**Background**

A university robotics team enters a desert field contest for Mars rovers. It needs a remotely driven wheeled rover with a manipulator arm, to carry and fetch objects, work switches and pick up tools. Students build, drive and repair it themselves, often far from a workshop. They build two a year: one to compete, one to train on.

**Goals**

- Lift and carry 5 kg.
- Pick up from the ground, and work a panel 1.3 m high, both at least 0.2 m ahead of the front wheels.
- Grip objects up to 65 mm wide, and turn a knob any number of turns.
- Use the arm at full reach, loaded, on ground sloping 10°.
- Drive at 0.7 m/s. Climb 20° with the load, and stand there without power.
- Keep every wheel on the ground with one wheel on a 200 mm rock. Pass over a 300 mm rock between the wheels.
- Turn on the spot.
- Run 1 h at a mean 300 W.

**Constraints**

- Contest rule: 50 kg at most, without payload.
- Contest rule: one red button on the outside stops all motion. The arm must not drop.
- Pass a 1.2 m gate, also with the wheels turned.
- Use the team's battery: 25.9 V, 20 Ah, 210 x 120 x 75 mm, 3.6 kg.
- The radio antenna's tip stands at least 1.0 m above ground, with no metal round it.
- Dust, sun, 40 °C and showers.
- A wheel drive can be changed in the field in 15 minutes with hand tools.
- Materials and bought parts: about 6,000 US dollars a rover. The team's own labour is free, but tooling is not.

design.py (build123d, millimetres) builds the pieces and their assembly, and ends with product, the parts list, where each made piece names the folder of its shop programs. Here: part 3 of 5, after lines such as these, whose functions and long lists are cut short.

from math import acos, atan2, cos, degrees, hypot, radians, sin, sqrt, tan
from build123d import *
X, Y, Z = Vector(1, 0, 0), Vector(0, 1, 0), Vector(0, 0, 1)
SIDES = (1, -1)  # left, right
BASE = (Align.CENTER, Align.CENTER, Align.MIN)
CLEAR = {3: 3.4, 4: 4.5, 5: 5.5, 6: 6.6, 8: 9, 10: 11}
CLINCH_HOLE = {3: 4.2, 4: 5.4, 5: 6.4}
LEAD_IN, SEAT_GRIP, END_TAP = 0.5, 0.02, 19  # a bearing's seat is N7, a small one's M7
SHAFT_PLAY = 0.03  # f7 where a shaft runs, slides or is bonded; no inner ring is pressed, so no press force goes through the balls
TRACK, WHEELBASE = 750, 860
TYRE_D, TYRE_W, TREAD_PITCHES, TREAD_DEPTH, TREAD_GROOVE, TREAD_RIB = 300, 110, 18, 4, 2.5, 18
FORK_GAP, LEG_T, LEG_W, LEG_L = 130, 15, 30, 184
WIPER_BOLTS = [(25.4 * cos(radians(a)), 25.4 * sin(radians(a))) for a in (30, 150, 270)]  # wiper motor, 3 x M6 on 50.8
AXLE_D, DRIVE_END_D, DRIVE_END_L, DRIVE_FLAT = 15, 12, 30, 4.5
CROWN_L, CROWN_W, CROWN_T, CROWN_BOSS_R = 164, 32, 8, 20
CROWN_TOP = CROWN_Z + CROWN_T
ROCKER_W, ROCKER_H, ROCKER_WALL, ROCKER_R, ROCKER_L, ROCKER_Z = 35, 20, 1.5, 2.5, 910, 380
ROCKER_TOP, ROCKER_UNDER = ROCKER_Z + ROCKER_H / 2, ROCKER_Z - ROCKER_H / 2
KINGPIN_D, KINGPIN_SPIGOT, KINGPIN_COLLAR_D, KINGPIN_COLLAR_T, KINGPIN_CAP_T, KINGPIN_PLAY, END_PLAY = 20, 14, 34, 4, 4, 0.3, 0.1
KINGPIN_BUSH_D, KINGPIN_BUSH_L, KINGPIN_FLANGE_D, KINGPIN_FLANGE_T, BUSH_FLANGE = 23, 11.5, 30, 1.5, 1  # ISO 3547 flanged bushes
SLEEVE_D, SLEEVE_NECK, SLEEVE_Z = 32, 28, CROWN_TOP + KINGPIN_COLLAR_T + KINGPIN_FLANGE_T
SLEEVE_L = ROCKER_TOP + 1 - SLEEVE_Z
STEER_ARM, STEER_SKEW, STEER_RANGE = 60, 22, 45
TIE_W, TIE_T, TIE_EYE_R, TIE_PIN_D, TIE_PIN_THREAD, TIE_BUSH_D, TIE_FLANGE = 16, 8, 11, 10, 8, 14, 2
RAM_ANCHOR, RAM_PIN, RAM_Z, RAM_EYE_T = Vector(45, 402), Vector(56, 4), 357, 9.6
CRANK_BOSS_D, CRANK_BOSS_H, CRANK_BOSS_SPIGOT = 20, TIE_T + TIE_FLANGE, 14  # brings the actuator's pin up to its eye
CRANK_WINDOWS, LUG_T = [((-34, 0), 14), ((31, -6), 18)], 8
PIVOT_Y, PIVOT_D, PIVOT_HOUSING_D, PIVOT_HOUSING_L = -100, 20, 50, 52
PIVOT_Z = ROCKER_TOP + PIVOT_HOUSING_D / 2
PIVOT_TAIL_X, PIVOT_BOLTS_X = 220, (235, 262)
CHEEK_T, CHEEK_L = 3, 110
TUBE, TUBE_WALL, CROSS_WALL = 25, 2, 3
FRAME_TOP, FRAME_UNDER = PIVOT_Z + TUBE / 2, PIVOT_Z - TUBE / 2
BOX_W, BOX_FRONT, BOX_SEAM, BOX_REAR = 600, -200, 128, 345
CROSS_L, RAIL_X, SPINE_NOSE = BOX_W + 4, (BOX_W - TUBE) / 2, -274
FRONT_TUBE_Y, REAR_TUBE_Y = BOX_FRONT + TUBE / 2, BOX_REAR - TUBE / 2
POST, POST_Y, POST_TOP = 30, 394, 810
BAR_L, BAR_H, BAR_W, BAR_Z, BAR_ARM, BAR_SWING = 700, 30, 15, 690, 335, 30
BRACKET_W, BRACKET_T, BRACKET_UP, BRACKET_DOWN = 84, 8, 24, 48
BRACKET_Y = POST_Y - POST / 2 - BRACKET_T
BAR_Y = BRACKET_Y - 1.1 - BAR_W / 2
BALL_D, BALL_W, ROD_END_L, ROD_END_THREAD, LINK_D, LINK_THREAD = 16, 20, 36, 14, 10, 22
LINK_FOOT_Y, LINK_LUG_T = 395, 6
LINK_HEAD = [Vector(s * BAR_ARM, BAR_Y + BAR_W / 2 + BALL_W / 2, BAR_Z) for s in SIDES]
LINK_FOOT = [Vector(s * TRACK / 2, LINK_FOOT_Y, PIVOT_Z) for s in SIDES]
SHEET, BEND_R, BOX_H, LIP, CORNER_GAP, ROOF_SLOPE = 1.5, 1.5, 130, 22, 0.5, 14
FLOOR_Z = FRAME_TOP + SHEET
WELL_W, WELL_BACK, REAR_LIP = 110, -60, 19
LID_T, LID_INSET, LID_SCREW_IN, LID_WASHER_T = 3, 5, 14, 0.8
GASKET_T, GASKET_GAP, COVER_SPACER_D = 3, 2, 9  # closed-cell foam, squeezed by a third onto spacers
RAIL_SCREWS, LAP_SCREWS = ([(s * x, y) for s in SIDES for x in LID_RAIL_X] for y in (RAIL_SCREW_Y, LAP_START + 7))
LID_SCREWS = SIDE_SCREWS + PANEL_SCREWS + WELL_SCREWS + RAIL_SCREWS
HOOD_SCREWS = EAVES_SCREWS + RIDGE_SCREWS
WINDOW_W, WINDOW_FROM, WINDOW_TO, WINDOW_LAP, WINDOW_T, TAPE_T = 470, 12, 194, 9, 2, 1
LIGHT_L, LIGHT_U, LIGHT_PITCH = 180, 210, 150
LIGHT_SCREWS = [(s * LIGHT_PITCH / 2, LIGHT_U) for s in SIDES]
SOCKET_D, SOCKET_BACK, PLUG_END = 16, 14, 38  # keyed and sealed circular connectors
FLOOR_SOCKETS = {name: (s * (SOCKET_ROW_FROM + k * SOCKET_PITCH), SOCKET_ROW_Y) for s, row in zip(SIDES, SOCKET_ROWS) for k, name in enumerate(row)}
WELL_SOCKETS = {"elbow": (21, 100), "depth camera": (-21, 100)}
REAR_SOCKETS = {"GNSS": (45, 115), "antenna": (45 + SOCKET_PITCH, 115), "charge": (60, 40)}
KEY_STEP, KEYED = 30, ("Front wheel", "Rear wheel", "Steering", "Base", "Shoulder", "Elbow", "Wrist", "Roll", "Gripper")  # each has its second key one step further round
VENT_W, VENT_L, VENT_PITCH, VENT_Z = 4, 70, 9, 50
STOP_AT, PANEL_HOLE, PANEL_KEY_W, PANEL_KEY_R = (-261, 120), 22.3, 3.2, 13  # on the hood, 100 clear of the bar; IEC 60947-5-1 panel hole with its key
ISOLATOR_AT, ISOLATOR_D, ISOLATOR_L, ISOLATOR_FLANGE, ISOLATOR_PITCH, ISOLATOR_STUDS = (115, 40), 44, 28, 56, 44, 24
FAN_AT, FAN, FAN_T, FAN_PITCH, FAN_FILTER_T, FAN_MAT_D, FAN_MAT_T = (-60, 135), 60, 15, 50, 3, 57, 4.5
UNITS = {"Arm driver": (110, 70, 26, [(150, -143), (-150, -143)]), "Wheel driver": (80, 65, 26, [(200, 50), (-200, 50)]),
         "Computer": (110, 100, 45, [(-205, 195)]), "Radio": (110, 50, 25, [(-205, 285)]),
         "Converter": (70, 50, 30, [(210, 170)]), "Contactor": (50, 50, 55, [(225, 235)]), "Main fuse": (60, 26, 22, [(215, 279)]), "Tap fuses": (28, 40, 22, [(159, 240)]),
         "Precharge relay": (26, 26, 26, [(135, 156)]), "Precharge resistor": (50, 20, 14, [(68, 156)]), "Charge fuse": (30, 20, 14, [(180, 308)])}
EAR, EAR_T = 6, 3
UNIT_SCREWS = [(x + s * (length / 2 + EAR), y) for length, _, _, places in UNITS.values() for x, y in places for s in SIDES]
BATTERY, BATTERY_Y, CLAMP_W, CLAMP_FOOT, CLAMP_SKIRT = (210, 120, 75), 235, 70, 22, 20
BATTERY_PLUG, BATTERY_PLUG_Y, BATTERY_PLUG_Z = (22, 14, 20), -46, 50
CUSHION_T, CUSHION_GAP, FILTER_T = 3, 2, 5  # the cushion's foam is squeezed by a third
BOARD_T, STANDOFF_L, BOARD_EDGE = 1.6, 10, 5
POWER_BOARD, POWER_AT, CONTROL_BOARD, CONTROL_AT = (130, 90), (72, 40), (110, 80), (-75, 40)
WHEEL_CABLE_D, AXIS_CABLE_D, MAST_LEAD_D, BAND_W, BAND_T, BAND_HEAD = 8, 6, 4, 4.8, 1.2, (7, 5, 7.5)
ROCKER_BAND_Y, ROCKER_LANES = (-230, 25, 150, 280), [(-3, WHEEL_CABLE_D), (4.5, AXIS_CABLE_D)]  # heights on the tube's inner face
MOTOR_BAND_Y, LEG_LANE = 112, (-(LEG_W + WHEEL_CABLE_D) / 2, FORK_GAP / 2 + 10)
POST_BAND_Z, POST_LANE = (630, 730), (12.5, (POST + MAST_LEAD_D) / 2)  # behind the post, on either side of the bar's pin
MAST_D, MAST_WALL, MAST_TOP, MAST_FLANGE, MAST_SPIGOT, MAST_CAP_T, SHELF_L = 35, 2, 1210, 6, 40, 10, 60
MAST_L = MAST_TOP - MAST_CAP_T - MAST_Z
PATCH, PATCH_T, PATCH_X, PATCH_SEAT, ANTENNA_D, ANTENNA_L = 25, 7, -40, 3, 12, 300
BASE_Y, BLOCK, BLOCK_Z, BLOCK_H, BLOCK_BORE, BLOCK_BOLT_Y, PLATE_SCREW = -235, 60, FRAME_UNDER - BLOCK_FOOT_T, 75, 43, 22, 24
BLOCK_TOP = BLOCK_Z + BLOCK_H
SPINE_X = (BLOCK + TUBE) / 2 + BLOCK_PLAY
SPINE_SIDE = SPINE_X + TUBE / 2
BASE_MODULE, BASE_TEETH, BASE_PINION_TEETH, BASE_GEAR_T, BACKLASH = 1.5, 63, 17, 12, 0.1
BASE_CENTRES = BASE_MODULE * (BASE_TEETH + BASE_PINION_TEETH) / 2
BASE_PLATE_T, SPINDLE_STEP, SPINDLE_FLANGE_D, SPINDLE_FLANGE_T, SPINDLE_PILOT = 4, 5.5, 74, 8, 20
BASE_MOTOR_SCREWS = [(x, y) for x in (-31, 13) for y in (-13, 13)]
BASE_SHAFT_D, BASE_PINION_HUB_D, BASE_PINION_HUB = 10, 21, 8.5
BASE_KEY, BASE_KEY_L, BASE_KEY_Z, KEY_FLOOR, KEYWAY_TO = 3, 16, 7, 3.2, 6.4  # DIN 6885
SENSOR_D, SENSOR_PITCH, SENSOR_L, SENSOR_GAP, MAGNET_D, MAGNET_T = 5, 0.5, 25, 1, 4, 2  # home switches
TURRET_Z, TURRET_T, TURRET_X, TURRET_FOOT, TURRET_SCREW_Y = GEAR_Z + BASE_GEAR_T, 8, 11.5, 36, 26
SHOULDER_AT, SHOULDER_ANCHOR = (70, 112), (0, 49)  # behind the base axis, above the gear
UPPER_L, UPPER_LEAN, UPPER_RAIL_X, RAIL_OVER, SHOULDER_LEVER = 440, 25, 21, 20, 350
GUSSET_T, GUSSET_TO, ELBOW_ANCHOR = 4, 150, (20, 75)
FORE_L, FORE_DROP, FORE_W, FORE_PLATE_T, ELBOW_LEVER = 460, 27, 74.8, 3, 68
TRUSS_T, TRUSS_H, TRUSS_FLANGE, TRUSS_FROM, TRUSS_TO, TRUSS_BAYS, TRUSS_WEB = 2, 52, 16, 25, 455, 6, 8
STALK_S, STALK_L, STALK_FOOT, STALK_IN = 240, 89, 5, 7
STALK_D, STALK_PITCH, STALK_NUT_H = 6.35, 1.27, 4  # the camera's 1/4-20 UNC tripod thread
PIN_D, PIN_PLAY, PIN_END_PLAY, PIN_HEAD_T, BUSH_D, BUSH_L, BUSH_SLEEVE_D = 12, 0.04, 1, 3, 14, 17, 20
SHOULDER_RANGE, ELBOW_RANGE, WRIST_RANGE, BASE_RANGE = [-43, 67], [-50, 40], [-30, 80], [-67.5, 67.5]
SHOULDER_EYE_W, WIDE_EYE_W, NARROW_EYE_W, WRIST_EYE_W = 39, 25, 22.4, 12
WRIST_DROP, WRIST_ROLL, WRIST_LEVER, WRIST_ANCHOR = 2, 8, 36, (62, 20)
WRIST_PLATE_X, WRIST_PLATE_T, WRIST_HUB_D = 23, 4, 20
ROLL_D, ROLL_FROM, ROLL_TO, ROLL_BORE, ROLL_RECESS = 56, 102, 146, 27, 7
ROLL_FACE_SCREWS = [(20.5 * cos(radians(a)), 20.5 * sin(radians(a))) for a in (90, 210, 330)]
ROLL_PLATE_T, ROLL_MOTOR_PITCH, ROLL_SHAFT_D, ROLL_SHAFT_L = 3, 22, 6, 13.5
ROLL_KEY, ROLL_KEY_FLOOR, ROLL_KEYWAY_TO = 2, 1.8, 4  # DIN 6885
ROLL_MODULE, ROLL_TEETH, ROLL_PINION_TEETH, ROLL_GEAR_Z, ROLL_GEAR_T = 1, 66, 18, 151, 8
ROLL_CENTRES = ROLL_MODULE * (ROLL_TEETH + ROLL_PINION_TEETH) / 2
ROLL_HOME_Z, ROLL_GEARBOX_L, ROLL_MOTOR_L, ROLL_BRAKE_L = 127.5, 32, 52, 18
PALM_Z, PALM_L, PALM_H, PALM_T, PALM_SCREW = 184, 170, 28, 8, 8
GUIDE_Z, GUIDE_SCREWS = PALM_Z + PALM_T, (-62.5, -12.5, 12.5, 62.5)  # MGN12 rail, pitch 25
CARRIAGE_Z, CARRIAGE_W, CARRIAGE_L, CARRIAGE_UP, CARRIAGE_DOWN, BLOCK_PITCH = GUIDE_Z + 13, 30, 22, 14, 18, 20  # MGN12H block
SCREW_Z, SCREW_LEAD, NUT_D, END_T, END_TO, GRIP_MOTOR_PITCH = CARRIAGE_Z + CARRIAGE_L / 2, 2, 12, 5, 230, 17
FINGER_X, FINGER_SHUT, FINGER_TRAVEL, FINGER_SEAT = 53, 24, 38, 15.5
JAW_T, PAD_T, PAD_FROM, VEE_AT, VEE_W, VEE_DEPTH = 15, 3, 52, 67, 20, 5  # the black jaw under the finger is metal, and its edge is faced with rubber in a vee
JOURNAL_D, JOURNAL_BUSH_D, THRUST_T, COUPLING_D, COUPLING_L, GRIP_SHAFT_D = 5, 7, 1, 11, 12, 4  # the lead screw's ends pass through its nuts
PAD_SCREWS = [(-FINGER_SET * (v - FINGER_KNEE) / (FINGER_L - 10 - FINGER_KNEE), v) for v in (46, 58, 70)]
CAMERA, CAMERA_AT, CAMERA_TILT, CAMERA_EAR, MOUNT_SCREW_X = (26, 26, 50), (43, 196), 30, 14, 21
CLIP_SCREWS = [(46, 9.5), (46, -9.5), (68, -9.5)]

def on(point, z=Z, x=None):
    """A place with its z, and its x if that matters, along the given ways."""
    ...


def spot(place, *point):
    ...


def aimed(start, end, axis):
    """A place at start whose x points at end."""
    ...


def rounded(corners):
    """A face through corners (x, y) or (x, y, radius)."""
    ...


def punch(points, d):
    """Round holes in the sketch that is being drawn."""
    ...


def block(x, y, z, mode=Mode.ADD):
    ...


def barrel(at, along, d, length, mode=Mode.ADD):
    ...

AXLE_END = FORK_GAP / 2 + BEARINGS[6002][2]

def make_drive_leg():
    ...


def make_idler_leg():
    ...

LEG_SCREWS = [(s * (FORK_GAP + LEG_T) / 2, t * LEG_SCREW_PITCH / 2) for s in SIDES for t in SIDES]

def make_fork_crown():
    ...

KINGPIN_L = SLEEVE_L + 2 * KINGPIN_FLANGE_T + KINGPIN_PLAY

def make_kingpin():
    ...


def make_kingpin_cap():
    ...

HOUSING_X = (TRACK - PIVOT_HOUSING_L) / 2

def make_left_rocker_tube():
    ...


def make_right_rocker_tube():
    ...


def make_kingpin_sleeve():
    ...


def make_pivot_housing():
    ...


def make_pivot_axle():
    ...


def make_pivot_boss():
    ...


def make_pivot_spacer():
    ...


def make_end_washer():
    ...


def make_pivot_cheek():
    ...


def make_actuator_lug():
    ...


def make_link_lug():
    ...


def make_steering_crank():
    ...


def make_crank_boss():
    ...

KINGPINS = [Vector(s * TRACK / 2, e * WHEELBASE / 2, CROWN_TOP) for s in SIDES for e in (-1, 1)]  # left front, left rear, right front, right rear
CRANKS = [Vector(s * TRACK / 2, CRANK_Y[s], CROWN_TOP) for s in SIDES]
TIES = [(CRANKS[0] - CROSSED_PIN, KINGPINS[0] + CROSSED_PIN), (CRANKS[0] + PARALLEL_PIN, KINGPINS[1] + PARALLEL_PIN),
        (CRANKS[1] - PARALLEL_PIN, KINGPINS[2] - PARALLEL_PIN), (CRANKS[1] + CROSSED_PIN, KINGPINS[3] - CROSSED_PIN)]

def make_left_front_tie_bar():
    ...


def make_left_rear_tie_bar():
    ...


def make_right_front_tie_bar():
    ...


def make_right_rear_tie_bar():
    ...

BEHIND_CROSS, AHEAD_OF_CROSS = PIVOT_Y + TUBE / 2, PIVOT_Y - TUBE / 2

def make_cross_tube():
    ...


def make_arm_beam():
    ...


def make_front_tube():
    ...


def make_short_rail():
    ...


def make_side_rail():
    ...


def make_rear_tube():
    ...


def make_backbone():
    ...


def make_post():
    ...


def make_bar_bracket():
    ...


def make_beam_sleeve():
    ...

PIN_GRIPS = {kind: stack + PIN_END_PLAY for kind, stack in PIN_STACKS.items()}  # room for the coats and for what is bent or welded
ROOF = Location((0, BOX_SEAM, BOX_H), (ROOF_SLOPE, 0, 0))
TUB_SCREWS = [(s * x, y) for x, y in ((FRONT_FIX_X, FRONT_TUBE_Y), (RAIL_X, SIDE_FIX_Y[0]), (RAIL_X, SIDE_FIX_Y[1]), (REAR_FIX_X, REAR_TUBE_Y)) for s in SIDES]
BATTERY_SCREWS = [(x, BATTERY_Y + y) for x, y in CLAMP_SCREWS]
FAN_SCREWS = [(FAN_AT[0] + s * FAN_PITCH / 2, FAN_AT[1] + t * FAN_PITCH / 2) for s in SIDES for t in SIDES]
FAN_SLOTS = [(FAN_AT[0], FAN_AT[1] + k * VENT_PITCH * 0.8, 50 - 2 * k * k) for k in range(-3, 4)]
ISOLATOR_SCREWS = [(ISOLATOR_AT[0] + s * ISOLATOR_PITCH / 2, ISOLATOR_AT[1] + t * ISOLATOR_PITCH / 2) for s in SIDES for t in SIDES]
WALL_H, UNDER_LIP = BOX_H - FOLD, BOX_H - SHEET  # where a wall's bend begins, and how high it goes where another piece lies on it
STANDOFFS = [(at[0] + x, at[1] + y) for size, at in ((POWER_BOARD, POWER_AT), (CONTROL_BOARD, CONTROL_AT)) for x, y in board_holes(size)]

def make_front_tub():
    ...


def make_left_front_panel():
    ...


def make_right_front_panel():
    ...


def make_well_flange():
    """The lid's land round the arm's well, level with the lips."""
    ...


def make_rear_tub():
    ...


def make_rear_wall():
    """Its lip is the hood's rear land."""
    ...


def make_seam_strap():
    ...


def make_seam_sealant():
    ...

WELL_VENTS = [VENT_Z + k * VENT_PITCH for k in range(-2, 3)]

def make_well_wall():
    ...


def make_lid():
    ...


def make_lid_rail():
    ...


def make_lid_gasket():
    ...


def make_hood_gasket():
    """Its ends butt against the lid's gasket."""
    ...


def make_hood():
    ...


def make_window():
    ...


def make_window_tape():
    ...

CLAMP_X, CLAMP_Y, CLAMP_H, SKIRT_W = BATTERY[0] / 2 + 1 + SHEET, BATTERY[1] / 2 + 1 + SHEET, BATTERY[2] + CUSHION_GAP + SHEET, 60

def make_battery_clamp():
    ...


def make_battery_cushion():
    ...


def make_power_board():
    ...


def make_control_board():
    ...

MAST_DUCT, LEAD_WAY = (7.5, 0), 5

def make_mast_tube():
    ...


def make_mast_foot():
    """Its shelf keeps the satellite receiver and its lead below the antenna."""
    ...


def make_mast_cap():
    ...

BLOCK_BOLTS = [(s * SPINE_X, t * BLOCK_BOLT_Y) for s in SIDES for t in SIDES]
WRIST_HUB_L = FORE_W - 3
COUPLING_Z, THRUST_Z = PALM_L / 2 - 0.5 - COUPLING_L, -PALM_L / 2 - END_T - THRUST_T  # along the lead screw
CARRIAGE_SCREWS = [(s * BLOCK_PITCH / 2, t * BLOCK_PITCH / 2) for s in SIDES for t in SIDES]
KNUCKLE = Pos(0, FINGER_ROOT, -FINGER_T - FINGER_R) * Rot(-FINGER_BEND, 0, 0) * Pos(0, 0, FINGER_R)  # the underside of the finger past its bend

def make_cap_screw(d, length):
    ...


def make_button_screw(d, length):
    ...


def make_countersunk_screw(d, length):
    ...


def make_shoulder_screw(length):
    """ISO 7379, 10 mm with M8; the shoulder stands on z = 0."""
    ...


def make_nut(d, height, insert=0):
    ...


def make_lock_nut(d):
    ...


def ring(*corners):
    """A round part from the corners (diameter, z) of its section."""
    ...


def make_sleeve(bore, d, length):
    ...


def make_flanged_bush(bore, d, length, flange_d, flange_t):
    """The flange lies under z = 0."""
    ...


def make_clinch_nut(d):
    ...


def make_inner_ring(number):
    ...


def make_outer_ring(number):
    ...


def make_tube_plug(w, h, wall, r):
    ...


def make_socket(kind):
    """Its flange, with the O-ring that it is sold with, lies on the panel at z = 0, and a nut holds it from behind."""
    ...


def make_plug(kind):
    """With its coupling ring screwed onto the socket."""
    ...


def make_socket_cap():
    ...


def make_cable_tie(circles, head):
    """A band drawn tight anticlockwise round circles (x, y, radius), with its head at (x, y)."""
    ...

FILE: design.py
def make_rocker_cable_tie():
    x, y = ROCKER_W / 2 - ROCKER_R, ROCKER_H / 2 - ROCKER_R
    return make_cable_tie([(x, -y, ROCKER_R), (x, y, ROCKER_R), (-x, y, ROCKER_R), *[(-(ROCKER_W + d) / 2, z, d / 2) for z, d in ROCKER_LANES[::-1]], (-x, -y, ROCKER_R)], (0, ROCKER_H / 2))


def make_motor_cable_tie():
    """Round the drive leg, the motor's can and its cable."""
    can_z, inner = FORK_GAP / 2 + LEG_T + CAN_Z, FORK_GAP / 2
    return make_cable_tie([(-LEG_W / 2, inner, 0), (LEG_W / 2, inner, 0), (WORM_X, can_z, CAN_D / 2), (*LEG_LANE, WHEEL_CABLE_D / 2)], (WORM_X, can_z + CAN_D / 2))


def make_post_cable_tie():
    (x, y), corner = POST_LANE, POST / 2 - 1
    return make_cable_tie([(corner, -corner, 1), (corner, corner, 1), (x, y, MAST_LEAD_D / 2), (-x, y, MAST_LEAD_D / 2), (-corner, corner, 1), (-corner, -corner, 1)], (0, y + MAST_LEAD_D / 2))


def make_rod_end():
    with BuildPart() as end:
        barrel((0, 0, -3.5), Z, 22, 7)
        barrel((10, 0, 0), X, 12.5, ROD_END_L - 10)
        Sphere(BALL_D / 2 + 0.04, mode=Mode.SUBTRACT)
        barrel((ROD_END_L, 0, 0), -X, 8, ROD_END_THREAD + 5, Mode.SUBTRACT)
    return end.part


def make_rod_end_ball():
    with BuildPart() as ball:
        Sphere(BALL_D / 2)
        Cylinder(4.5, BALL_W)
        Cylinder(3.02, BALL_W, mode=Mode.SUBTRACT)
    return ball.part


# Motors and actuators

WORM_X, CAN_Z, CAN_D, MOTOR_PLUG_L = 22, 31, 58, 14
MOTOR_SOCKET = on((-5, -72, 26), -Y, X)


def make_wheel_motor():
    with BuildPart() as motor:
        add(ring((0, 2), (30, 2), (30, 10), (80, 10), (84, 14), (84, 34), (78, 40), (40, 44), (0, 44)))
        for x, y in WIPER_BOLTS:
            barrel((x, y, 0), Z, 14, 11)
        barrel((WORM_X, -52, CAN_Z - 2), Y, 30, 88)
        with Locations(on((WORM_X, 0, CAN_Z), Y)):
            add(ring((0, 20), (40, 20), (CAN_D, 32), (CAN_D, 36), (CAN_D - 2, 36), (CAN_D - 2, 39), (CAN_D, 39), (CAN_D, 118), (52, 124), (34, 125), (32, 136), (16, 139), (15, 148), (0, 148)))
        block((-16, 6), (-72, -36), (16, 36))
        with Locations(MOTOR_SOCKET):
            Box(16, 14, 10, align=(Align.CENTER, Align.CENTER, Align.MAX), mode=Mode.SUBTRACT)
        with BuildSketch(Plane.XY.offset(36)):  # the ribs of the gear's cover
            with PolarLocations(22, 6, start_angle=30):
                Rectangle(28, 2.5)
            Circle(11)
        extrude(amount=10)
        barrel((0, 0, 0), Z, 20.1, 33, Mode.SUBTRACT)
        for x, y in WIPER_BOLTS:
            barrel((x, y, 0), Z, 6, 13, Mode.SUBTRACT)
    return motor.part


def make_block_plug(w, h, length):
    """A keyed plug; its nose, under z = 0, lies in the socket."""
    with BuildPart() as plug:
        Box(w - 4 + SEAT_GRIP, h - 4 + SEAT_GRIP, 10, align=(Align.CENTER, Align.CENTER, Align.MAX))
        with BuildSketch():
            RectangleRounded(w, h, 3)
        extrude(amount=length)
    return plug.part


def make_wheel_motor_output():
    with BuildPart() as output:
        barrel((0, 0, 3.5), Z, 20, 29.4)
        with BuildSketch(Plane.XY.offset(3.5)):
            Circle(DRIVE_END_D / 2 + 0.01)
            with Locations((0, DRIVE_FLAT + 0.03)):
                Rectangle(20, 10, align=(Align.CENTER, Align.MIN), mode=Mode.SUBTRACT)
        extrude(amount=DRIVE_END_L - 2.5, mode=Mode.SUBTRACT)
    return output.part


def make_motor_shaft(d, length, flat, flat_from):
    """A motor's shaft stands 10 deep in its gearbox."""
    with BuildPart() as shaft:
        barrel((0, 0, -10), Z, d, length + 10)
        block((flat, d), (-d, d), (flat_from, length), Mode.SUBTRACT)
    return shaft.part


BASE_KEY_SEAT = Plane.YZ.offset(KEY_FLOOR) * Pos(0, BASE_KEY_Z + BASE_KEY_L / 2) * SlotOverall(BASE_KEY_L, BASE_KEY, rotation=90)
ROLL_KEY_SEAT = Plane.YZ.offset(ROLL_KEY_FLOOR) * Pos(0, ROLL_GEAR_Z - ROLL_TO + ROLL_GEAR_T / 2) * SlotOverall(ROLL_GEAR_T, ROLL_KEY, rotation=90)


def make_keyed_shaft(d, length, seat, key):
    with BuildPart() as shaft:
        barrel((0, 0, -10), Z, d, length + 10)
        extrude(seat, key, mode=Mode.SUBTRACT)
    return shaft.part


def make_key(seat, size):
    with BuildPart() as key:
        extrude(seat, size)
    return key.part


def round_gearbox(d, length, pilot, shaft_d, pitch):
    with BuildPart() as gearbox:
        barrel((0, 0, 0), -Z, d, length)
        barrel((0, 0, 0), Z, pilot, 2.5)
        barrel((0, 0, -10.1), Z, shaft_d + 0.1, 13, Mode.SUBTRACT)
        for s in SIDES:
            barrel((0, s * pitch / 2, 0), -Z, 3, 6.5, Mode.SUBTRACT)
    return gearbox.part


def make_base_gearbox():
    with BuildPart() as gearbox:
        with BuildSketch():
            add(rounded([(-38, -20, 3), (20, -20, 12), (20, 20, 12), (-38, 20, 3)]))
        extrude(amount=-34)
        fillet(gearbox.edges().group_by(Axis.Z)[0], 2)
        cover = Plane.XZ.offset(20) * Pos(-13, -17)  # the oval cover over the worm, and its two screws
        with BuildSketch(cover):
            SlotOverall(42, 22)
        extrude(amount=4)
        fillet(gearbox.edges().group_by(Axis.Y)[0], 2)
        for s in SIDES:
            barrel(spot(cover, s * 12, 0, 4), -Y, 5, 1.5)
        barrel((0, 0, 0), Z, 14, 3)
        barrel((0, 0, -10.1), Z, BASE_SHAFT_D + 0.1, 14, Mode.SUBTRACT)
        for x, y in BASE_MOTOR_SCREWS:
            barrel((x, y, 0), -Z, 4, 10, Mode.SUBTRACT)
    return gearbox.part


def make_motor_can(d, length):
    return ring((0, 0), (d, 0), (d, length - 13), (d - 1, length - 13), (d - 1, length - 1), (d - 3, length), (0, length))


def make_roll_gearbox():
    return round_gearbox(28, ROLL_GEARBOX_L, 12, ROLL_SHAFT_D, ROLL_MOTOR_PITCH)


def make_gripper_gearbox():
    return round_gearbox(25, 20, 6.95, GRIP_SHAFT_D, GRIP_MOTOR_PITCH)


SHOULDER = Vector(0, BASE_Y + SHOULDER_AT[0], TURRET_Z + SHOULDER_AT[1])
UPPER = on(SHOULDER, -X, Z.rotate(Axis.X, UPPER_LEAN))
ELBOW = spot(UPPER, UPPER_L, 0)
FORE = on(ELBOW, -X, -Y.rotate(Axis.X, FORE_DROP))
WRIST_AT, AHEAD = spot(FORE, FORE_L, 0), -Y.rotate(Axis.X, WRIST_DROP)
WRIST_SIDE, WRIST = on(WRIST_AT, -X, AHEAD), on(WRIST_AT, AHEAD, X)
HAND = WRIST * Rot(0, 0, -WRIST_ROLL)
ROD_GUIDE, PISTON = 25, 8


def actuator(tail, eye, pivot, axis, angles, rod_d, neck=25):
    """An actuator from tail to eye, with the stroke that turns the eye about the pivot through the angles."""
    short, long = sorted(((eye - pivot).rotate(Axis((0, 0, 0), axis), a) + pivot - tail).length for a in angles)
    drawn = (eye - tail).length
    return dict(tail=tail, eye=eye, axis=axis, rod_d=rod_d, nose=short - neck, stroke=long - short, inner=long - short + neck + ROD_GUIDE, range=[short - drawn, long - drawn],
                case=aimed(tail, eye, axis), rod=aimed(tail, eye, axis) * Pos(drawn, 0, 0))


RAISE = Z * (RAM_Z - CROWN_TOP)
STEER_RAMS = [actuator(c + RAM_ANCHOR * s + RAISE, c + RAM_PIN * s + RAISE, c + RAISE, Z, (-STEER_RANGE, STEER_RANGE), 14, 70) for c, s in zip(CRANKS, SIDES)]
SHOULDER_RAM = actuator(spot(UPPER, SHOULDER_LEVER, 0), Vector(0, BASE_Y + SHOULDER_ANCHOR[0], TURRET_Z + SHOULDER_ANCHOR[1]), SHOULDER, -X, SHOULDER_RANGE, 18, 30)
ELBOW_RAM = actuator(spot(UPPER, *ELBOW_ANCHOR), spot(FORE, -ELBOW_LEVER, 0), ELBOW, X, ELBOW_RANGE, 18)
WRIST_RAM = actuator(spot(FORE, *WRIST_ANCHOR), spot(WRIST_SIDE, 0, WRIST_LEVER), WRIST_AT, X, WRIST_RANGE, 12, 150)


def tang(r, width, pin_d, reach):
    """An eye about z, on a neck that runs along x."""
    with BuildSketch(Plane.XY.offset(-width / 2)) as eye:
        Circle(r)
        with Locations((reach / 2, 0)):
            Rectangle(abs(reach), 1.6 * r)
        punch([(0, 0)], pin_d + 0.04)
    extrude(eye.sketch, width)


def ram_bore(ram):
    barrel((ram["nose"], 0, 0), -X, ram["rod_d"] + 0.1, ROD_GUIDE, Mode.SUBTRACT)
    barrel((ram["nose"] - ROD_GUIDE, 0, 0), -X, ram["rod_d"] + 4.2, ram["stroke"] + PISTON, Mode.SUBTRACT)


def make_actuator_rod(ram, eye_r, width, pin_d):
    with BuildPart() as rod:
        tang(eye_r, width, pin_d, -eye_r - 5)
        barrel((-eye_r - 4, 0, 0), -X, ram["rod_d"], ram["inner"] - eye_r - 4)
        barrel((-ram["inner"], 0, 0), -X, ram["rod_d"] + 4, PISTON)
    return rod.part


def make_steering_actuator():
    ram = STEER_RAMS[0]
    with BuildPart() as case:
        tang(10, RAM_EYE_T, TIE_PIN_D, 18)
        with Locations((38, 0, 0)):
            add(ring((0, -30), (44, -30), (48, -26), (48, 12), (50, 12), (50, 20), (0, 20)))
        barrel((50, 0, 0), X, 28, ram["nose"] - 50)
        ram_bore(ram)
    return case.part


def make_arm_actuator(ram, width):
    with BuildPart() as case:
        tang(11, width, PIN_D, 16)
        with BuildSketch(Plane.YZ.offset(14)):
            with Locations((19, 0)):
                SlotCenterToCenter(38, 39)
        extrude(amount=30)
        barrel((44, 38, 0), X, 36, 76)
        barrel((44, 0, 0), X, 30, ram["nose"] - 44)
        barrel((ram["nose"], 0, 0), -X, 33, 14)  # the cap that holds the wiper
        ram_bore(ram)
    return case.part


def make_wrist_actuator():
    with BuildPart() as case:
        tang(11, WIDE_EYE_W, PIN_D, 16)
        barrel((14, 0, 0), X, 36, 120)
        barrel((134, 0, 0), X, 26, WRIST_RAM["nose"] - 134)
        ram_bore(WRIST_RAM)
    return case.part


def make_slip_ring():
    with BuildPart() as stator:
        with BuildSketch():
            Circle(25)
            Rectangle(2 * WRIST_PLATE_X - 1, 50, mode=Mode.INTERSECT)
            punch(ROLL_FACE_SCREWS, CLEAR[3])
        extrude(amount=-2.5)
        barrel((0, 0, 0), -Z, 22, 26)
        barrel((0, 0, 0), -Z, 7.9, 15.1, Mode.SUBTRACT)
    return stator.part


def make_lead_screw():
    """The idle end takes the thrust both ways, between the thread's end and a lock nut; the motor's end has a flat."""
    seat, start, end, tip = THRUST_Z - END_PLAY, BUSH_FLANGE + END_PLAY - PALM_L / 2, COUPLING_Z - 0.5, COUPLING_Z + COUPLING_L / 2 - 0.2
    journal, stub = JOURNAL_D - SHAFT_PLAY, GRIP_SHAFT_D - 0.02
    with BuildPart() as piece:
        add(ring((0, seat - 8), (4, seat - 8), (4, seat), (journal, seat), (journal, start), (8, start), (8, end), (stub, end), (stub, tip), (0, tip)))
        block((1.5, 3), (-3, 3), (COUPLING_Z + 0.5, tip), Mode.SUBTRACT)
    return piece.part


def make_home_sensor():
    """Its face lies at z = 0 and looks along z."""
    return ring((0, 0), (SENSOR_D - 0.6, 0), (SENSOR_D, -0.3), (SENSOR_D, -SENSOR_L), (0, -SENSOR_L))


def guide_section(play):
    half = [(6 + play, 0), (6 + play, 4.5 - play), (5 + play, 5.5), (6 + play, 6.5 + play), (6 + play, 8 + play)]
    return Plane.YZ * rounded(half + [(-y, z) for y, z in half[::-1]])


def make_guide_rail():
    with BuildPart() as rail:
        extrude(guide_section(0), PALM_L / 2, both=True)
        for x in GUIDE_SCREWS:
            barrel((x, 0, 0), Z, 3.5, 8, Mode.SUBTRACT)
            barrel((x, 0, 3.5), Z, 6, 4.5, Mode.SUBTRACT)
    return rail.part


def make_guide_block():
    with BuildPart() as slider:
        block((-22.7, 22.7), (-13.5, 13.5), (3, 13))
        extrude(guide_section(0.04), 23, both=True, mode=Mode.SUBTRACT)
        for x, y in CARRIAGE_SCREWS:
            barrel((x, y, 13), -Z, 3, 4, Mode.SUBTRACT)
    return slider.part


# Electrical units


def make_unit(name, fins=0):
    """A cased unit with two ears, and a terminal strip on its top, along the front edge."""
    length, width, height, _ = UNITS[name]
    with BuildPart() as unit:
        with BuildSketch():
            RectangleRounded(length + 4 * EAR, 16, 4)
            punch([(s * (length / 2 + EAR), 0) for s in SIDES], CLEAR[4])
        extrude(amount=EAR_T)
        with BuildSketch():
            RectangleRounded(length, width, 4)
        extrude(amount=height)
        block((4 - length / 2, length / 2 - 4), (2 - width / 2, 14 - width / 2), (height, height + 8))
        for k in range(fins):
            block((4 - length / 2, length / 2 - 4), (width / 2 - 6 - 7 * k, width / 2 - 4 - 7 * k), (height, height + 8))
    return unit.part


BATTERY_SOCKET = on((BATTERY[0] / 2, BATTERY_PLUG_Y, BATTERY_PLUG_Z), X, Y)


def make_battery():
    with BuildPart() as battery:
        Box(*BATTERY, align=BASE)
        fillet(battery.edges(), 3)
        with Locations(BATTERY_SOCKET):
            Box(BATTERY_PLUG[0] - 4, BATTERY_PLUG[1] - 4, 10, align=(Align.CENTER, Align.CENTER, Align.MAX), mode=Mode.SUBTRACT)
    return battery.part

def make_stop_button():
    with BuildPart() as button:
        add(ring((0, -40), (20, -40), (20, -14), (22, -14), (22, 0), (30, 0), (30, 4), (20, 4), (20, 14), (40, 14), (40, 21), (30, 26), (0, 27)))
        block((0.2 - PANEL_KEY_W / 2, PANEL_KEY_W / 2 - 0.2), (0.3 - PANEL_KEY_R, 0), (0.2 - SHEET, 0))
    return button.part


def make_isolator():
    """The flange lies on the wall at z = 0; behind the body stand two M8 studs with their nuts."""
    with BuildPart() as switch:
        with BuildSketch():
            RectangleRounded(ISOLATOR_FLANGE, ISOLATOR_FLANGE, 6)
            punch([(x - ISOLATOR_AT[0], z - ISOLATOR_AT[1]) for x, z in ISOLATOR_SCREWS], CLEAR[4])
        extrude(amount=4)
        barrel((0, 0, 4), Z, 40, 6)
        block((-19, 19), (-5, 5), (10, 24))
        barrel((0, 0, 0), -Z, ISOLATOR_D, ISOLATOR_L)
        for s in SIDES:
            barrel((s * ISOLATOR_STUDS / 2, 0, -ISOLATOR_L), -Z, 15, 7)
            barrel((s * ISOLATOR_STUDS / 2, 0, -ISOLATOR_L), -Z, 8, 16)
    return switch.part


def make_fan():
    with BuildPart() as fan:
        with BuildSketch():
            RectangleRounded(FAN, FAN, 4)
            punch([(0, 0)], FAN - 4)
            punch([(x - FAN_AT[0], z - FAN_AT[1]) for x, z in FAN_SCREWS], CLEAR[4])
            Circle(12)
            with PolarLocations(20, 7):
                Rectangle(20, 2, rotation=25)
        extrude(amount=FAN_T)
        with BuildSketch(Plane.XY.offset(FAN_T)):
            for r in (26, 20, 14):
                Circle(r)
                Circle(r - 1.5, mode=Mode.SUBTRACT)
            with PolarLocations(0, 2):
                Rectangle(FAN, 2)
                Rectangle(2, FAN)
        extrude(amount=1.5)
    return fan.part


def make_vent_filter():
    with BuildPart() as pad:
        with BuildSketch():
            RectangleRounded(VENT_L + 16, WELL_VENTS[-1] - WELL_VENTS[0] + 18, 3)
        extrude(amount=FILTER_T)
    return pad.part


def make_fan_filter():
    """A frame that the fan's screws hold, and a clip-on grille over the mat."""
    with BuildPart() as frame:
        with BuildSketch():
            RectangleRounded(FAN + 4, FAN + 4, 5)
            punch([(x - FAN_AT[0], z - FAN_AT[1]) for x, z in FAN_SCREWS], CLEAR[4])
        extrude(amount=FAN_FILTER_T)
        barrel((0, 0, FAN_FILTER_T), Z, FAN, 3)
        barrel((0, 0, 0), Z, FAN_MAT_D, FAN_MAT_T, Mode.SUBTRACT)
        with BuildSketch():
            for _, z, length in FAN_SLOTS:
                with Locations((0, z - FAN_AT[1])):
                    SlotOverall(length, VENT_W)
        extrude(amount=FAN_FILTER_T + 3, mode=Mode.SUBTRACT)
    return frame.part


def make_status_light():
    with BuildPart() as light:
        with BuildSketch():
            SlotOverall(LIGHT_L, 18)
        extrude(amount=10)
        fillet(light.edges().group_by(Axis.Z)[-1], 3)
        with GridLocations(LIGHT_PITCH / 3, 0, 4, 1):  # a lens over each lamp
            add(ring((0, 9), (12, 9), (12, 15), (7, 18), (0, 18)))
        for s in SIDES:
            barrel((s * LIGHT_PITCH / 2, 0, 0), Z, 3, 8, Mode.SUBTRACT)
    return light.part


def make_gnss_receiver():
    with BuildPart() as patch:
        Box(PATCH, PATCH, PATCH_T, align=BASE)
    return patch.part


def make_depth_camera():
    """It looks along x, and stands on the tripod thread at its origin."""
    with BuildPart() as camera:
        with BuildSketch(Plane.YZ.offset(-13)):
            with Locations((0, 12.5)):
                SlotOverall(92, 25)
        extrude(amount=24)
        fillet(camera.edges().group_by(Axis.X)[0], 4)
        barrel((0, 0, 0), Z, STALK_D, STALK_IN + 2, Mode.SUBTRACT)
    return camera.part


def make_depth_camera_face():
    with BuildPart() as face:
        with BuildSketch(Plane.YZ.offset(11)):
            with Locations((0, 12.5)):
                SlotOverall(89, 22)
        extrude(amount=1.5)
        for y in (-30, -14, 14, 30):
            barrel((12, y, 12.5), X, 9, 1, Mode.SUBTRACT)
    return face.part


def make_hand_camera():
    with BuildPart() as camera:
        Box(*CAMERA)
        fillet(camera.edges().filter_by(Axis.Z), 3)
        for s in SIDES:
            barrel((s * CAMERA[0] / 2, 0, -CAMERA_EAR), -X * s, 3, 6, Mode.SUBTRACT)
    return camera.part


def make_hand_camera_face():
    with BuildPart() as face:
        with BuildSketch(Plane.XY.offset(CAMERA[2] / 2)):
            RectangleRounded(CAMERA[0] - 1, CAMERA[1] - 1, 3)
        extrude(amount=2)
        barrel((0, 0, CAMERA[2] / 2), Z, 14, 6)
    return face.part


# Where things sit


def lying(start, direction):
    return on(start, direction, Z.cross(direction))


def in_mesh(line, phase, teeth, pinion_teeth):
    """How far a pinion is turned that lies at the angle line from a gear which is turned by phase."""
    return (line + 180 + 180 / pinion_teeth + (line - phase) * teeth / pinion_teeth) % (360 / pinion_teeth)


FLIP = Rot(180, 0, 0)
AXLES = [on((k.X, k.Y, TYRE_D / 2), X, Y) for k in KINGPINS]
CROWNS = [Location(k, (0, 0, 0 if k.X > 0 else 180)) for k in KINGPINS]
STEERED = CROWNS + [Location(c, (0, 0, 0 if c.X > 0 else 180)) for c in CRANKS]
LEG_FACE = FORK_GAP / 2 + LEG_T
PIVOTS = [on((0, PIVOT_Y, PIVOT_Z), X * s, Y * s) for s in SIDES]
TIE_PLACES = [aimed(a + Z * TIE_FLANGE, b + Z * TIE_FLANGE, Z) for a, b in TIES]
LINKS = [on(head, foot - head, Y - (foot - head).normalized() * (foot - head).normalized().Y) for head, foot in zip(LINK_HEAD, LINK_FOOT)]
BAR = on((0, BAR_Y, BAR_Z), Y, Z)
BOX = Pos(0, 0, FRAME_TOP)
HOOD = BOX * ROOF * Pos(0, 0, GASKET_GAP)
LID = BOX * Pos(0, 0, BOX_H + GASKET_GAP)
COVER_SEATS = [BOX * Pos(x, y, BOX_H) for x, y in LID_SCREWS + LAP_SCREWS] + [BOX * ROOF * Pos(x, u) for x, u in HOOD_SCREWS]
REAR_WALL = BOX * on((0, BOX_REAR, 0), -Y, X)
WELL_WALL = BOX * on((0, WELL_BACK, 0), -Y, X)
FLOOR_PORTS = {name: BOX * Pos(x, y) * FLIP for name, (x, y) in FLOOR_SOCKETS.items()}
WELL_PORTS = {name: WELL_WALL * Pos(x, z, SHEET) for name, (x, z) in WELL_SOCKETS.items()}
REAR_PORTS = {name: REAR_WALL * Pos(x, z) * FLIP for name, (x, z) in REAR_SOCKETS.items()}
PORT = {**FLOOR_PORTS, **WELL_PORTS, **REAR_PORTS}
PORT_KINDS = {"Front wheel": ("left front", "right front"), "Rear wheel": ("left rear", "right rear"), "Steering": ("left steering", "right steering"),
              **{kind: (kind.lower(),) for kind in (*KEYED[3:], "Antenna", "Charge")}, "USB": ("hand camera", "depth camera", "GNSS")}
PORTS = {kind: [PORT[name] for name in names] for kind, names in PORT_KINDS.items()}
BATTERY_PLUG_PLACE = Pos(0, BATTERY_Y, FLOOR_Z) * BATTERY_SOCKET
MAST = Pos(0, POST_Y, POST_TOP)
BASE_TOP = Pos(0, BASE_Y, BLOCK_TOP)
BASE_MOTOR = BASE_TOP * Pos(0, -BASE_CENTRES, 0)
BASE_DRIVE = BASE_MOTOR * Rot(0, 0, in_mesh(-90, 0, BASE_TEETH, BASE_PINION_TEETH))
BASE_GUARD_PLACE = BASE_MOTOR * Pos(0, 0, BASE_PLATE_T) * Rot(0, 0, -90)
ROLL_MOTOR = WRIST * Pos(ROLL_CENTRES, 0, ROLL_TO)
ROLL_DRIVE = ROLL_MOTOR * Rot(0, 0, in_mesh(0, -WRIST_ROLL, ROLL_TEETH, ROLL_PINION_TEETH))
ROLL_GUARD_PLACE = ROLL_MOTOR * Pos(0, 0, ROLL_PLATE_T)
TRUSS = FORE * Rot(-90, 0, 0)
STALK_TOP = TRUSS_H - TRUSS_T - STALK_FOOT + STALK_L
DEPTH_CAMERA = TRUSS * Pos(STALK_S, 0, STALK_TOP - STALK_IN)
LEAD = HAND * on((0, 0, SCREW_Z), X, Z)
GRIP_MOTOR = LEAD * Pos(0, 0, PALM_L / 2 + END_T) * FLIP
CARRIAGES = [HAND * Pos(s * FINGER_X, 0, CARRIAGE_Z) for s in SIDES]
FINGERS = [c * on((0, -FINGER_SEAT, 0), Y, -X) for c in CARRIAGES]
JAWS = [FINGERS[0] * KNUCKLE * Rot(0, 180, 0), FINGERS[1] * KNUCKLE * Pos(0, 0, -JAW_T)]
PAD_BOLTS = [f * KNUCKLE * Pos(-s * x, v) for f, s in zip(FINGERS, SIDES) for x, v in PAD_SCREWS]
CLIPS = [HAND * on((x, y, PALM_Z), -Z, X if y > 0 else -X) for x, y in CLIP_SCREWS]
PINS = {"bar": [BAR * Pos(0, 0, -BAR_W / 2 - 1.1)],
        "shoulder": [UPPER * Pos(s, 0, -PIN_GRIPS["shoulder"] / 2) for s in (0, SHOULDER_LEVER)],
        "elbow": [p * Pos(0, 0, -PIN_GRIPS["elbow"] / 2) for p in (UPPER * Pos(*ELBOW_ANCHOR), FORE, FORE * Pos(-ELBOW_LEVER, 0), FORE * Pos(*WRIST_ANCHOR), FORE * Pos(FORE_L, 0))],
        "turret": [on(SHOULDER_RAM["eye"], -X, -Y) * Pos(0, 0, -PIN_GRIPS["turret"] / 2)],
        "lever": [WRIST_SIDE * Pos(0, WRIST_LEVER, -PIN_GRIPS["lever"] / 2)]}
CLIP_PLACES = [p * Pos(0, 0, PIN_GRIPS[kind] + 0.05) * Rot(0, 0, 180) for kind, places in PINS.items() for p in places]
BUSHES = [BAR * Pos(0, 0, BAR_W / 2) * FLIP, *[UPPER * on((x, 0, s * UPPER_RAIL_X), Z * s) for x in (0, SHOULDER_LEVER) for s in SIDES],
          *[UPPER * on((UPPER_L, 0, s * (UPPER_RAIL_X + BAR_W)), -Z * s) for s in SIDES], *[WRIST_SIDE * on((0, 0, s * WRIST_HUB_L / 2), -Z * s) for s in SIDES]]
FRAME_ENDS = [on(p, d, Z) for s in SIDES for p, d in (((s * BOX_W / 2, FRONT_TUBE_Y, PIVOT_Z), X * s), ((s * BOX_W / 2, REAR_TUBE_Y, PIVOT_Z), X * s), ((s * SPINE_X, SPINE_NOSE, PIVOT_Z), -Y))]
ROCKER_ENDS = [lying((s * TRACK / 2, e * ROCKER_L / 2, ROCKER_Z), Y * e) for s in SIDES for e in (-1, 1)]


def standing(name):
    return [Pos(x, y, FLOOR_Z) for x, y in UNITS[name][3]]


def rod_ends():
    for head, foot in zip(LINK_HEAD, LINK_FOOT):
        down = (foot - head).normalized()
        yield aimed(head, foot, Y - down * down.Y)
        yield aimed(foot, head, X - down * down.X)


BALLS = [place for head, foot, s in zip(LINK_HEAD, LINK_FOOT, SIDES) for place in (on(head, Y), on(foot, X * s))]
BALL_GRIPS = [(BALL_W / 2 + BAR_W, BALL_W / 2), (BALL_W / 2, BALL_W / 2 + LINK_LUG_T)] * 2


def copies(place_list, piece):
    return [place * piece for place in place_list]


if __name__ == "__main__":
    assembly = Compound(children=[
        lying((-CROSS_L / 2, PIVOT_Y, PIVOT_Z), X) * make_cross_tube(),  # Cross tube-1
        *copies([on((s * SPINE_X, SPINE_NOSE, PIVOT_Z), Y, X * s) for s in SIDES], make_arm_beam()),  # Arm beam
        *copies([Pos(x, BASE_Y + y, FRAME_UNDER) for x, y in BLOCK_BOLTS], make_beam_sleeve()),  # Beam sleeve
        *copies([lying((s * SPINE_SIDE, FRONT_TUBE_Y, PIVOT_Z), X * s) for s in SIDES], make_front_tube()),  # Front tube
        *copies([lying((s * RAIL_X, BOX_FRONT + TUBE, PIVOT_Z), Y) for s in SIDES], make_short_rail()),  # Short rail
        *copies([lying((s * RAIL_X, BEHIND_CROSS, PIVOT_Z), Y) for s in SIDES], make_side_rail()),  # Side rail
        *copies([lying((s * TUBE / 2, REAR_TUBE_Y, PIVOT_Z), X * s) for s in SIDES], make_rear_tube()),  # Rear tube
        lying((0, BEHIND_CROSS, PIVOT_Z), Y) * make_backbone(),  # Backbone-1
        Pos(0, POST_Y, FRAME_UNDER) * make_post(),  # Post-1
        on((0, BRACKET_Y + BRACKET_T, BAR_Z), -Y, X) * make_bar_bracket(),  # Bar bracket-1
        *copies(FRAME_ENDS, make_tube_plug(TUBE, TUBE, TUBE_WALL, 1)),  # Frame plug
        BOX * make_front_tub(),  # Front tub-1
        BOX * make_left_front_panel(),  # Left front panel-1
        BOX * make_right_front_panel(),  # Right front panel-1
        BOX * make_rear_tub(),  # Rear tub-1
        BOX * make_rear_wall(),  # Rear wall-1
        BOX * make_seam_strap(),  # Seam strap-1
        BOX * make_seam_sealant(),  # Seam sealant-1
        WELL_WALL * make_well_wall(),  # Well wall-1
        BOX * Pos(0, 0, UNDER_LIP) * make_well_flange(),  # Well flange-1
        BOX * make_lid_rail(),  # Lid rail-1
        BOX * Pos(0, 0, BOX_H) * make_lid_gasket(),  # Lid gasket-1
        LID * make_lid(),  # Lid-1
        HOOD * make_hood(),  # Hood-1
        HOOD * Pos(0, 0, -GASKET_T) * make_hood_gasket(),  # Hood gasket-1
        HOOD * Pos(0, 0, -TAPE_T) * make_window_tape(),  # Window tape-1
        HOOD * Pos(0, 0, -TAPE_T - WINDOW_T) * make_window(),  # Window-1
        HOOD * Pos(0, LIGHT_U, SHEET) * make_status_light(),  # Status light-1
        *copies([HOOD * Pos(x, u) * FLIP for x, u in LIGHT_SCREWS], make_button_screw(3, 8)),  # Light screw
        *copies([Pos(x, y, FLOOR_Z) for x, y in TUB_SCREWS], make_clinch_nut(5)),  # Tub nut
        *copies([Pos(x, y, FRAME_TOP - TUBE_WALL) * FLIP for x, y in TUB_SCREWS], make_button_screw(5, 8)),  # Tub screw, thread lock
        *copies([p * Pos(0, 0, -SHEET) * FLIP for p in COVER_SEATS], make_clinch_nut(4)),  # Cover nut
        *copies(COVER_SEATS, make_sleeve(4.3, COVER_SPACER_D, GASKET_GAP)),  # Cover spacer
        *copies([LID * Pos(x, y, LID_T) for x, y in LID_SCREWS], make_sleeve(4.3, 9, LID_WASHER_T)),  # Lid washer
        *copies([LID * Pos(x, y, LID_T + LID_WASHER_T) for x, y in LID_SCREWS] + [p * Pos(0, 0, GASKET_GAP + SHEET) for p in COVER_SEATS[len(LID_SCREWS):]], make_button_screw(4, 12)),  # Cover screw
        *copies([BOX * Pos(x, y) * FLIP for x, y in UNIT_SCREWS + BATTERY_SCREWS], make_clinch_nut(4)),  # Floor nut
        *copies([Pos(x, y, FLOOR_Z + EAR_T) for x, y in UNIT_SCREWS] + [Pos(x, y, FLOOR_Z + SHEET) for x, y in BATTERY_SCREWS], make_button_screw(4, 8)),  # Floor screw, thread lock
        *copies([BOX * Pos(x, y) for x, y in STANDOFFS], make_sleeve(3, CLINCH_HOLE[3], STANDOFF_L)),  # Standoff
        *copies([BOX * Pos(x, y, STANDOFF_L + BOARD_T) for x, y in STANDOFFS], make_button_screw(3, 8)),  # Board screw
        BOX * Pos(*POWER_AT, STANDOFF_L) * make_power_board(),  # Power board-1
        BOX * Pos(*CONTROL_AT, STANDOFF_L) * make_control_board(),  # Control board-1
        *copies(standing("Arm driver"), make_unit("Arm driver", 7)),  # Arm driver
        *copies(standing("Wheel driver"), make_unit("Wheel driver", 6)),  # Wheel driver
        *copies(standing("Computer"), make_unit("Computer", 11)),  # Computer
        *copies(standing("Radio"), make_unit("Radio")),  # Radio
        *copies(standing("Converter"), make_unit("Converter", 4)),  # Converter
        *copies(standing("Contactor"), make_unit("Contactor")),  # Contactor
        *copies(standing("Main fuse"), make_unit("Main fuse")),  # Main fuse
        *copies(standing("Tap fuses"), make_unit("Tap fuses")),  # Tap fuses
        *copies(standing("Precharge relay"), make_unit("Precharge relay")),  # Precharge relay
        *copies(standing("Precharge resistor"), make_unit("Precharge resistor")),  # Precharge resistor
        *copies(standing("Charge fuse"), make_unit("Charge fuse")),  # Charge fuse
        Pos(0, BATTERY_Y, FLOOR_Z) * make_battery(),  # Battery-1
        BATTERY_PLUG_PLACE * make_block_plug(*BATTERY_PLUG),  # Battery plug-1
        Pos(0, BATTERY_Y, FLOOR_Z) * make_battery_clamp(),  # Battery clamp-1
        Pos(0, BATTERY_Y, FLOOR_Z + CLAMP_H - SHEET - CUSHION_T) * make_battery_cushion(),  # Battery cushion-1
        *copies(PORTS["Front wheel"], make_socket("Front wheel")),  # Front wheel socket
        *copies(PORTS["Rear wheel"], make_socket("Rear wheel")),  # Rear wheel socket
        *copies(PORTS["Steering"], make_socket("Steering")),  # Steering socket
        *copies(PORTS["Base"], make_socket("Base")),  # Base socket
        *copies(PORTS["Shoulder"], make_socket("Shoulder")),  # Shoulder socket
        *copies(PORTS["Elbow"], make_socket("Elbow")),  # Elbow socket
        *copies(PORTS["Wrist"], make_socket("Wrist")),  # Wrist socket
        *copies(PORTS["Roll"], make_socket("Roll")),  # Roll socket
        *copies(PORTS["Gripper"], make_socket("Gripper")),  # Gripper socket
        *copies(PORTS["USB"], make_socket("USB")),  # USB socket
        *copies(PORTS["Antenna"], make_socket("Antenna")),  # Antenna socket
        *copies(PORTS["Charge"], make_socket("Charge")),  # Charge socket
        *copies([p * Pos(0, 0, -SHEET) * FLIP for p in PORT.values()], make_nut(SOCKET_D, 4)),  # Socket nut
        *copies(PORTS["Front wheel"], make_plug("Front wheel")),  # Front wheel plug
        *copies(PORTS["Rear wheel"], make_plug("Rear wheel")),  # Rear wheel plug
        *copies(PORTS["Steering"], make_plug("Steering")),  # Steering plug
        *copies(PORTS["Base"], make_plug("Base")),  # Base plug
        *copies(PORTS["Shoulder"], make_plug("Shoulder")),  # Shoulder plug
        *copies(PORTS["Elbow"], make_plug("Elbow")),  # Elbow plug
        *copies(PORTS["Wrist"], make_plug("Wrist")),  # Wrist plug
        *copies(PORTS["Roll"], make_plug("Roll")),  # Roll plug
        *copies(PORTS["Gripper"], make_plug("Gripper")),  # Gripper plug
        *copies(PORTS["USB"], make_plug("USB")),  # USB plug
        *copies(PORTS["Antenna"], make_plug("Antenna")),  # Antenna plug
        *copies(PORTS["Charge"], make_socket_cap()),  # Charge cap
        WELL_WALL * Pos(0, VENT_Z, -FILTER_T) * make_vent_filter(),  # Vent filter-1
        HOOD * Pos(*STOP_AT, SHEET) * make_stop_button(),  # Stop button-1
        HOOD * Pos(*STOP_AT) * Rot(0, 0, 90) * FLIP * make_nut(22, 5),  # Switch nut-1
        REAR_WALL * Pos(*ISOLATOR_AT) * FLIP * make_isolator(),  # Isolator-1
        *copies([REAR_WALL * Pos(*p, -4) * FLIP for p in ISOLATOR_SCREWS], make_button_screw(4, 12)),  # Isolator screw
        *copies([REAR_WALL * Pos(*p, SHEET) for p in ISOLATOR_SCREWS], make_lock_nut(4)),  # Isolator nut
        REAR_WALL * Pos(*FAN_AT, SHEET) * make_fan(),  # Fan-1
        REAR_WALL * Pos(*FAN_AT) * FLIP * make_fan_filter(),  # Fan filter-1
        REAR_WALL * Pos(*FAN_AT) * FLIP * ring((0, 0), (FAN_MAT_D, 0), (FAN_MAT_D, FAN_MAT_T), (0, FAN_MAT_T)),  # Filter mat-1
        *copies([REAR_WALL * Pos(*p, -FAN_FILTER_T) * FLIP for p in FAN_SCREWS], make_button_screw(4, 30)),  # Fan screw
        *copies([REAR_WALL * Pos(*p, SHEET + FAN_T) for p in FAN_SCREWS], make_lock_nut(4)),  # Fan nut
        MAST * make_mast_foot(),  # Mast foot-1
        MAST * Pos(0, 0, MAST_FLANGE) * make_mast_tube(),  # Mast tube-1
        MAST * Pos(0, 0, MAST_FLANGE + MAST_L) * make_mast_cap(),  # Mast cap-1
        MAST * Pos(*MAST_DUCT, MAST_FLANGE + MAST_SPIGOT - 14) * ring((0, 0), (ANTENNA_D, 0), (ANTENNA_D, ANTENNA_L), (0, ANTENNA_L)),  # Antenna-1
        MAST * Pos(PATCH_X, 0, PATCH_SEAT - PATCH_T) * make_gnss_receiver(),  # GNSS receiver-1
        *copies([MAST * on((0, -w / 2, z), -Y) for w, z in ((POST, -MAST_SPIGOT / 2), (MAST_D, MAST_FLANGE + MAST_SPIGOT / 2))], make_button_screw(4, 40)),  # Mast screw
        *copies([MAST * on((0, w / 2, z), Y) for w, z in ((POST, -MAST_SPIGOT / 2), (MAST_D, MAST_FLANGE + MAST_SPIGOT / 2))], make_lock_nut(4)),  # Mast nut
        *copies([Pos(0, POST_Y, z) for z in POST_BAND_Z], make_post_cable_tie()),  # Post cable tie

        *copies([p * Pos(0, 0, PIVOT_TAIL_X) for p in PIVOTS], make_pivot_axle()),  # Pivot axle
        *copies([on((s * x, AHEAD_OF_CROSS, PIVOT_Z), -Y) for s in SIDES for x in PIVOT_BOLTS_X], make_cap_screw(6, 35)),  # Axle bolt
        *copies([on((s * x, BEHIND_CROSS, PIVOT_Z), Y) for s in SIDES for x in PIVOT_BOLTS_X], make_lock_nut(6)),  # Axle nut
        *copies([p * Pos(0, 0, CROSS_L / 2) for p in PIVOTS], make_pivot_boss()),  # Pivot boss
        *copies([p * Pos(0, 0, HOUSING_X + 12) for p in PIVOTS], make_pivot_spacer()),  # Pivot spacer
        *copies([p * Pos(0, 0, HOUSING_X + z) for p in PIVOTS for z in (0, PIVOT_HOUSING_L - 12)], make_inner_ring(6004)),  # Pivot inner ring
        *copies([p * Pos(0, 0, HOUSING_X + z) for p in PIVOTS for z in (0, PIVOT_HOUSING_L - 12)], make_outer_ring(6004)),  # Pivot outer ring
        *copies([p * Pos(0, 0, HOUSING_X + PIVOT_HOUSING_L) for p in PIVOTS] + [Pos(0, BASE_Y, BLOCK_Z - END_PLAY) * FLIP], make_end_washer()),  # End washer
        *copies([p * Pos(0, 0, HOUSING_X + PIVOT_HOUSING_L + 4) for p in PIVOTS] + [Pos(0, BASE_Y, BLOCK_Z - END_PLAY - 4) * FLIP], make_button_screw(8, 20)),  # End screw, thread lock
        lying((TRACK / 2, -ROCKER_L / 2, ROCKER_Z), Y) * make_left_rocker_tube(),  # Left rocker tube-1
        lying((-TRACK / 2, -ROCKER_L / 2, ROCKER_Z), Y) * make_right_rocker_tube(),  # Right rocker tube-1
        *copies(ROCKER_ENDS, make_tube_plug(ROCKER_W, ROCKER_H, ROCKER_WALL, ROCKER_R)),  # Rocker plug
        *copies([p * Pos(0, 0, HOUSING_X) for p in PIVOTS], make_pivot_housing()),  # Pivot housing
        *copies([p * Pos(0, 0, TRACK / 2 + z) for p in PIVOTS for z in (-ROCKER_W / 2 - CHEEK_T, ROCKER_W / 2)], make_pivot_cheek()),  # Pivot cheek
        *copies([c * Pos(0, RAM_ANCHOR.Y, ROCKER_UNDER - LUG_T - CROWN_TOP) for c in STEERED[4:]], make_actuator_lug()),  # Actuator lug
        *copies([on(foot + X * (s * BALL_W / 2), X * s, Y * s) for foot, s in zip(LINK_FOOT, SIDES)], make_link_lug()),  # Link lug
        *copies([p * Pos(0, 0, SLEEVE_Z - CROWN_TOP) for p in STEERED], make_kingpin_sleeve()),  # Kingpin sleeve
        *copies([p * q for p in STEERED for q in (Pos(0, 0, SLEEVE_Z - CROWN_TOP), Pos(0, 0, SLEEVE_Z - CROWN_TOP + SLEEVE_L) * FLIP)],
                make_flanged_bush(KINGPIN_D + 0.02, KINGPIN_BUSH_D, KINGPIN_BUSH_L, KINGPIN_FLANGE_D, KINGPIN_FLANGE_T)),  # Kingpin bush
        *copies(STEERED, make_kingpin()),  # Kingpin
        *copies([p * Pos(0, 0, KINGPIN_COLLAR_T + KINGPIN_L) for p in STEERED], make_kingpin_cap()),  # Kingpin cap
        *copies([p * Pos(0, 0, KINGPIN_COLLAR_T + KINGPIN_L + KINGPIN_CAP_T) for p in STEERED], make_lock_nut(10)),  # Kingpin nut
        *copies([p * Pos(0, 0, -CROWN_T) * FLIP for p in STEERED], make_sleeve(13, 24, 2.5)),  # Kingpin washer
        *copies([p * Pos(0, 0, -CROWN_T - 2.5) * FLIP for p in STEERED], make_nut(12, 6)),  # Crown nut, thread lock
        *copies([p * Pos(0, 0, -CROWN_T) for p in CROWNS], make_fork_crown()),  # Fork crown
        *copies([p * Pos(0, 0, -CROWN_T) for p in STEERED[4:]], make_steering_crank()),  # Steering crank
        *copies([p * Pos(RAM_PIN) for p in STEERED[4:]], make_crank_boss()),  # Crank boss
        TIE_PLACES[0] * make_left_front_tie_bar(),  # Left front tie bar-1
        TIE_PLACES[1] * make_left_rear_tie_bar(),  # Left rear tie bar-1
        TIE_PLACES[2] * make_right_front_tie_bar(),  # Right front tie bar-1
        TIE_PLACES[3] * make_right_rear_tie_bar(),  # Right rear tie bar-1
        *copies([Pos(p + Z * TIE_FLANGE) for ends in TIES for p in ends], make_flanged_bush(TIE_PIN_D + 0.02, TIE_BUSH_D, TIE_T + TIE_FLANGE, 18, TIE_FLANGE)),  # Tie bush
        *copies([Pos(b) for _, b in TIES] + [Pos(a) for a, _ in TIES] + [Pos(r["tail"].X, r["tail"].Y, ROCKER_UNDER - LUG_T) * FLIP for r in STEER_RAMS], make_shoulder_screw(10)),  # Tie pin, thread lock
        *copies([p * Pos(RAM_PIN + Z * CRANK_BOSS_H) for p in STEERED[4:]], make_shoulder_screw(10)),  # Crank pin, thread lock
        *copies([r["case"] for r in STEER_RAMS], make_steering_actuator()),  # Steering actuator
        *copies([r["rod"] for r in STEER_RAMS], make_actuator_rod(STEER_RAMS[0], 10, RAM_EYE_T, TIE_PIN_D)),  # Steering rod
        *copies([p * Pos(x, y) for p in CROWNS for x, y in LEG_SCREWS], make_countersunk_screw(6, 20)),  # Leg screw, thread lock
        *copies([a * Pos(0, 0, LEG_FACE) * Rot(0, 180, 0) for a in AXLES], make_drive_leg()),  # Drive leg
        *copies([a * Pos(0, 0, -LEG_FACE) for a in AXLES], make_idler_leg()),  # Idler leg
        *copies([a * Pos(0, 0, z) for a in AXLES for z in (FORK_GAP / 2, -AXLE_END)], make_inner_ring(6002)),  # Wheel inner ring
        *copies([a * Pos(0, 0, z) for a in AXLES for z in (FORK_GAP / 2, -AXLE_END)], make_outer_ring(6002)),  # Wheel outer ring
        *copies([a * Pos(0, 0, LEG_FACE) for a in AXLES], make_wheel_motor()),  # Wheel motor

        *copies([a * Pos(0, 0, LEG_FACE) for a in AXLES], make_wheel_motor_output()),  # Wheel motor output
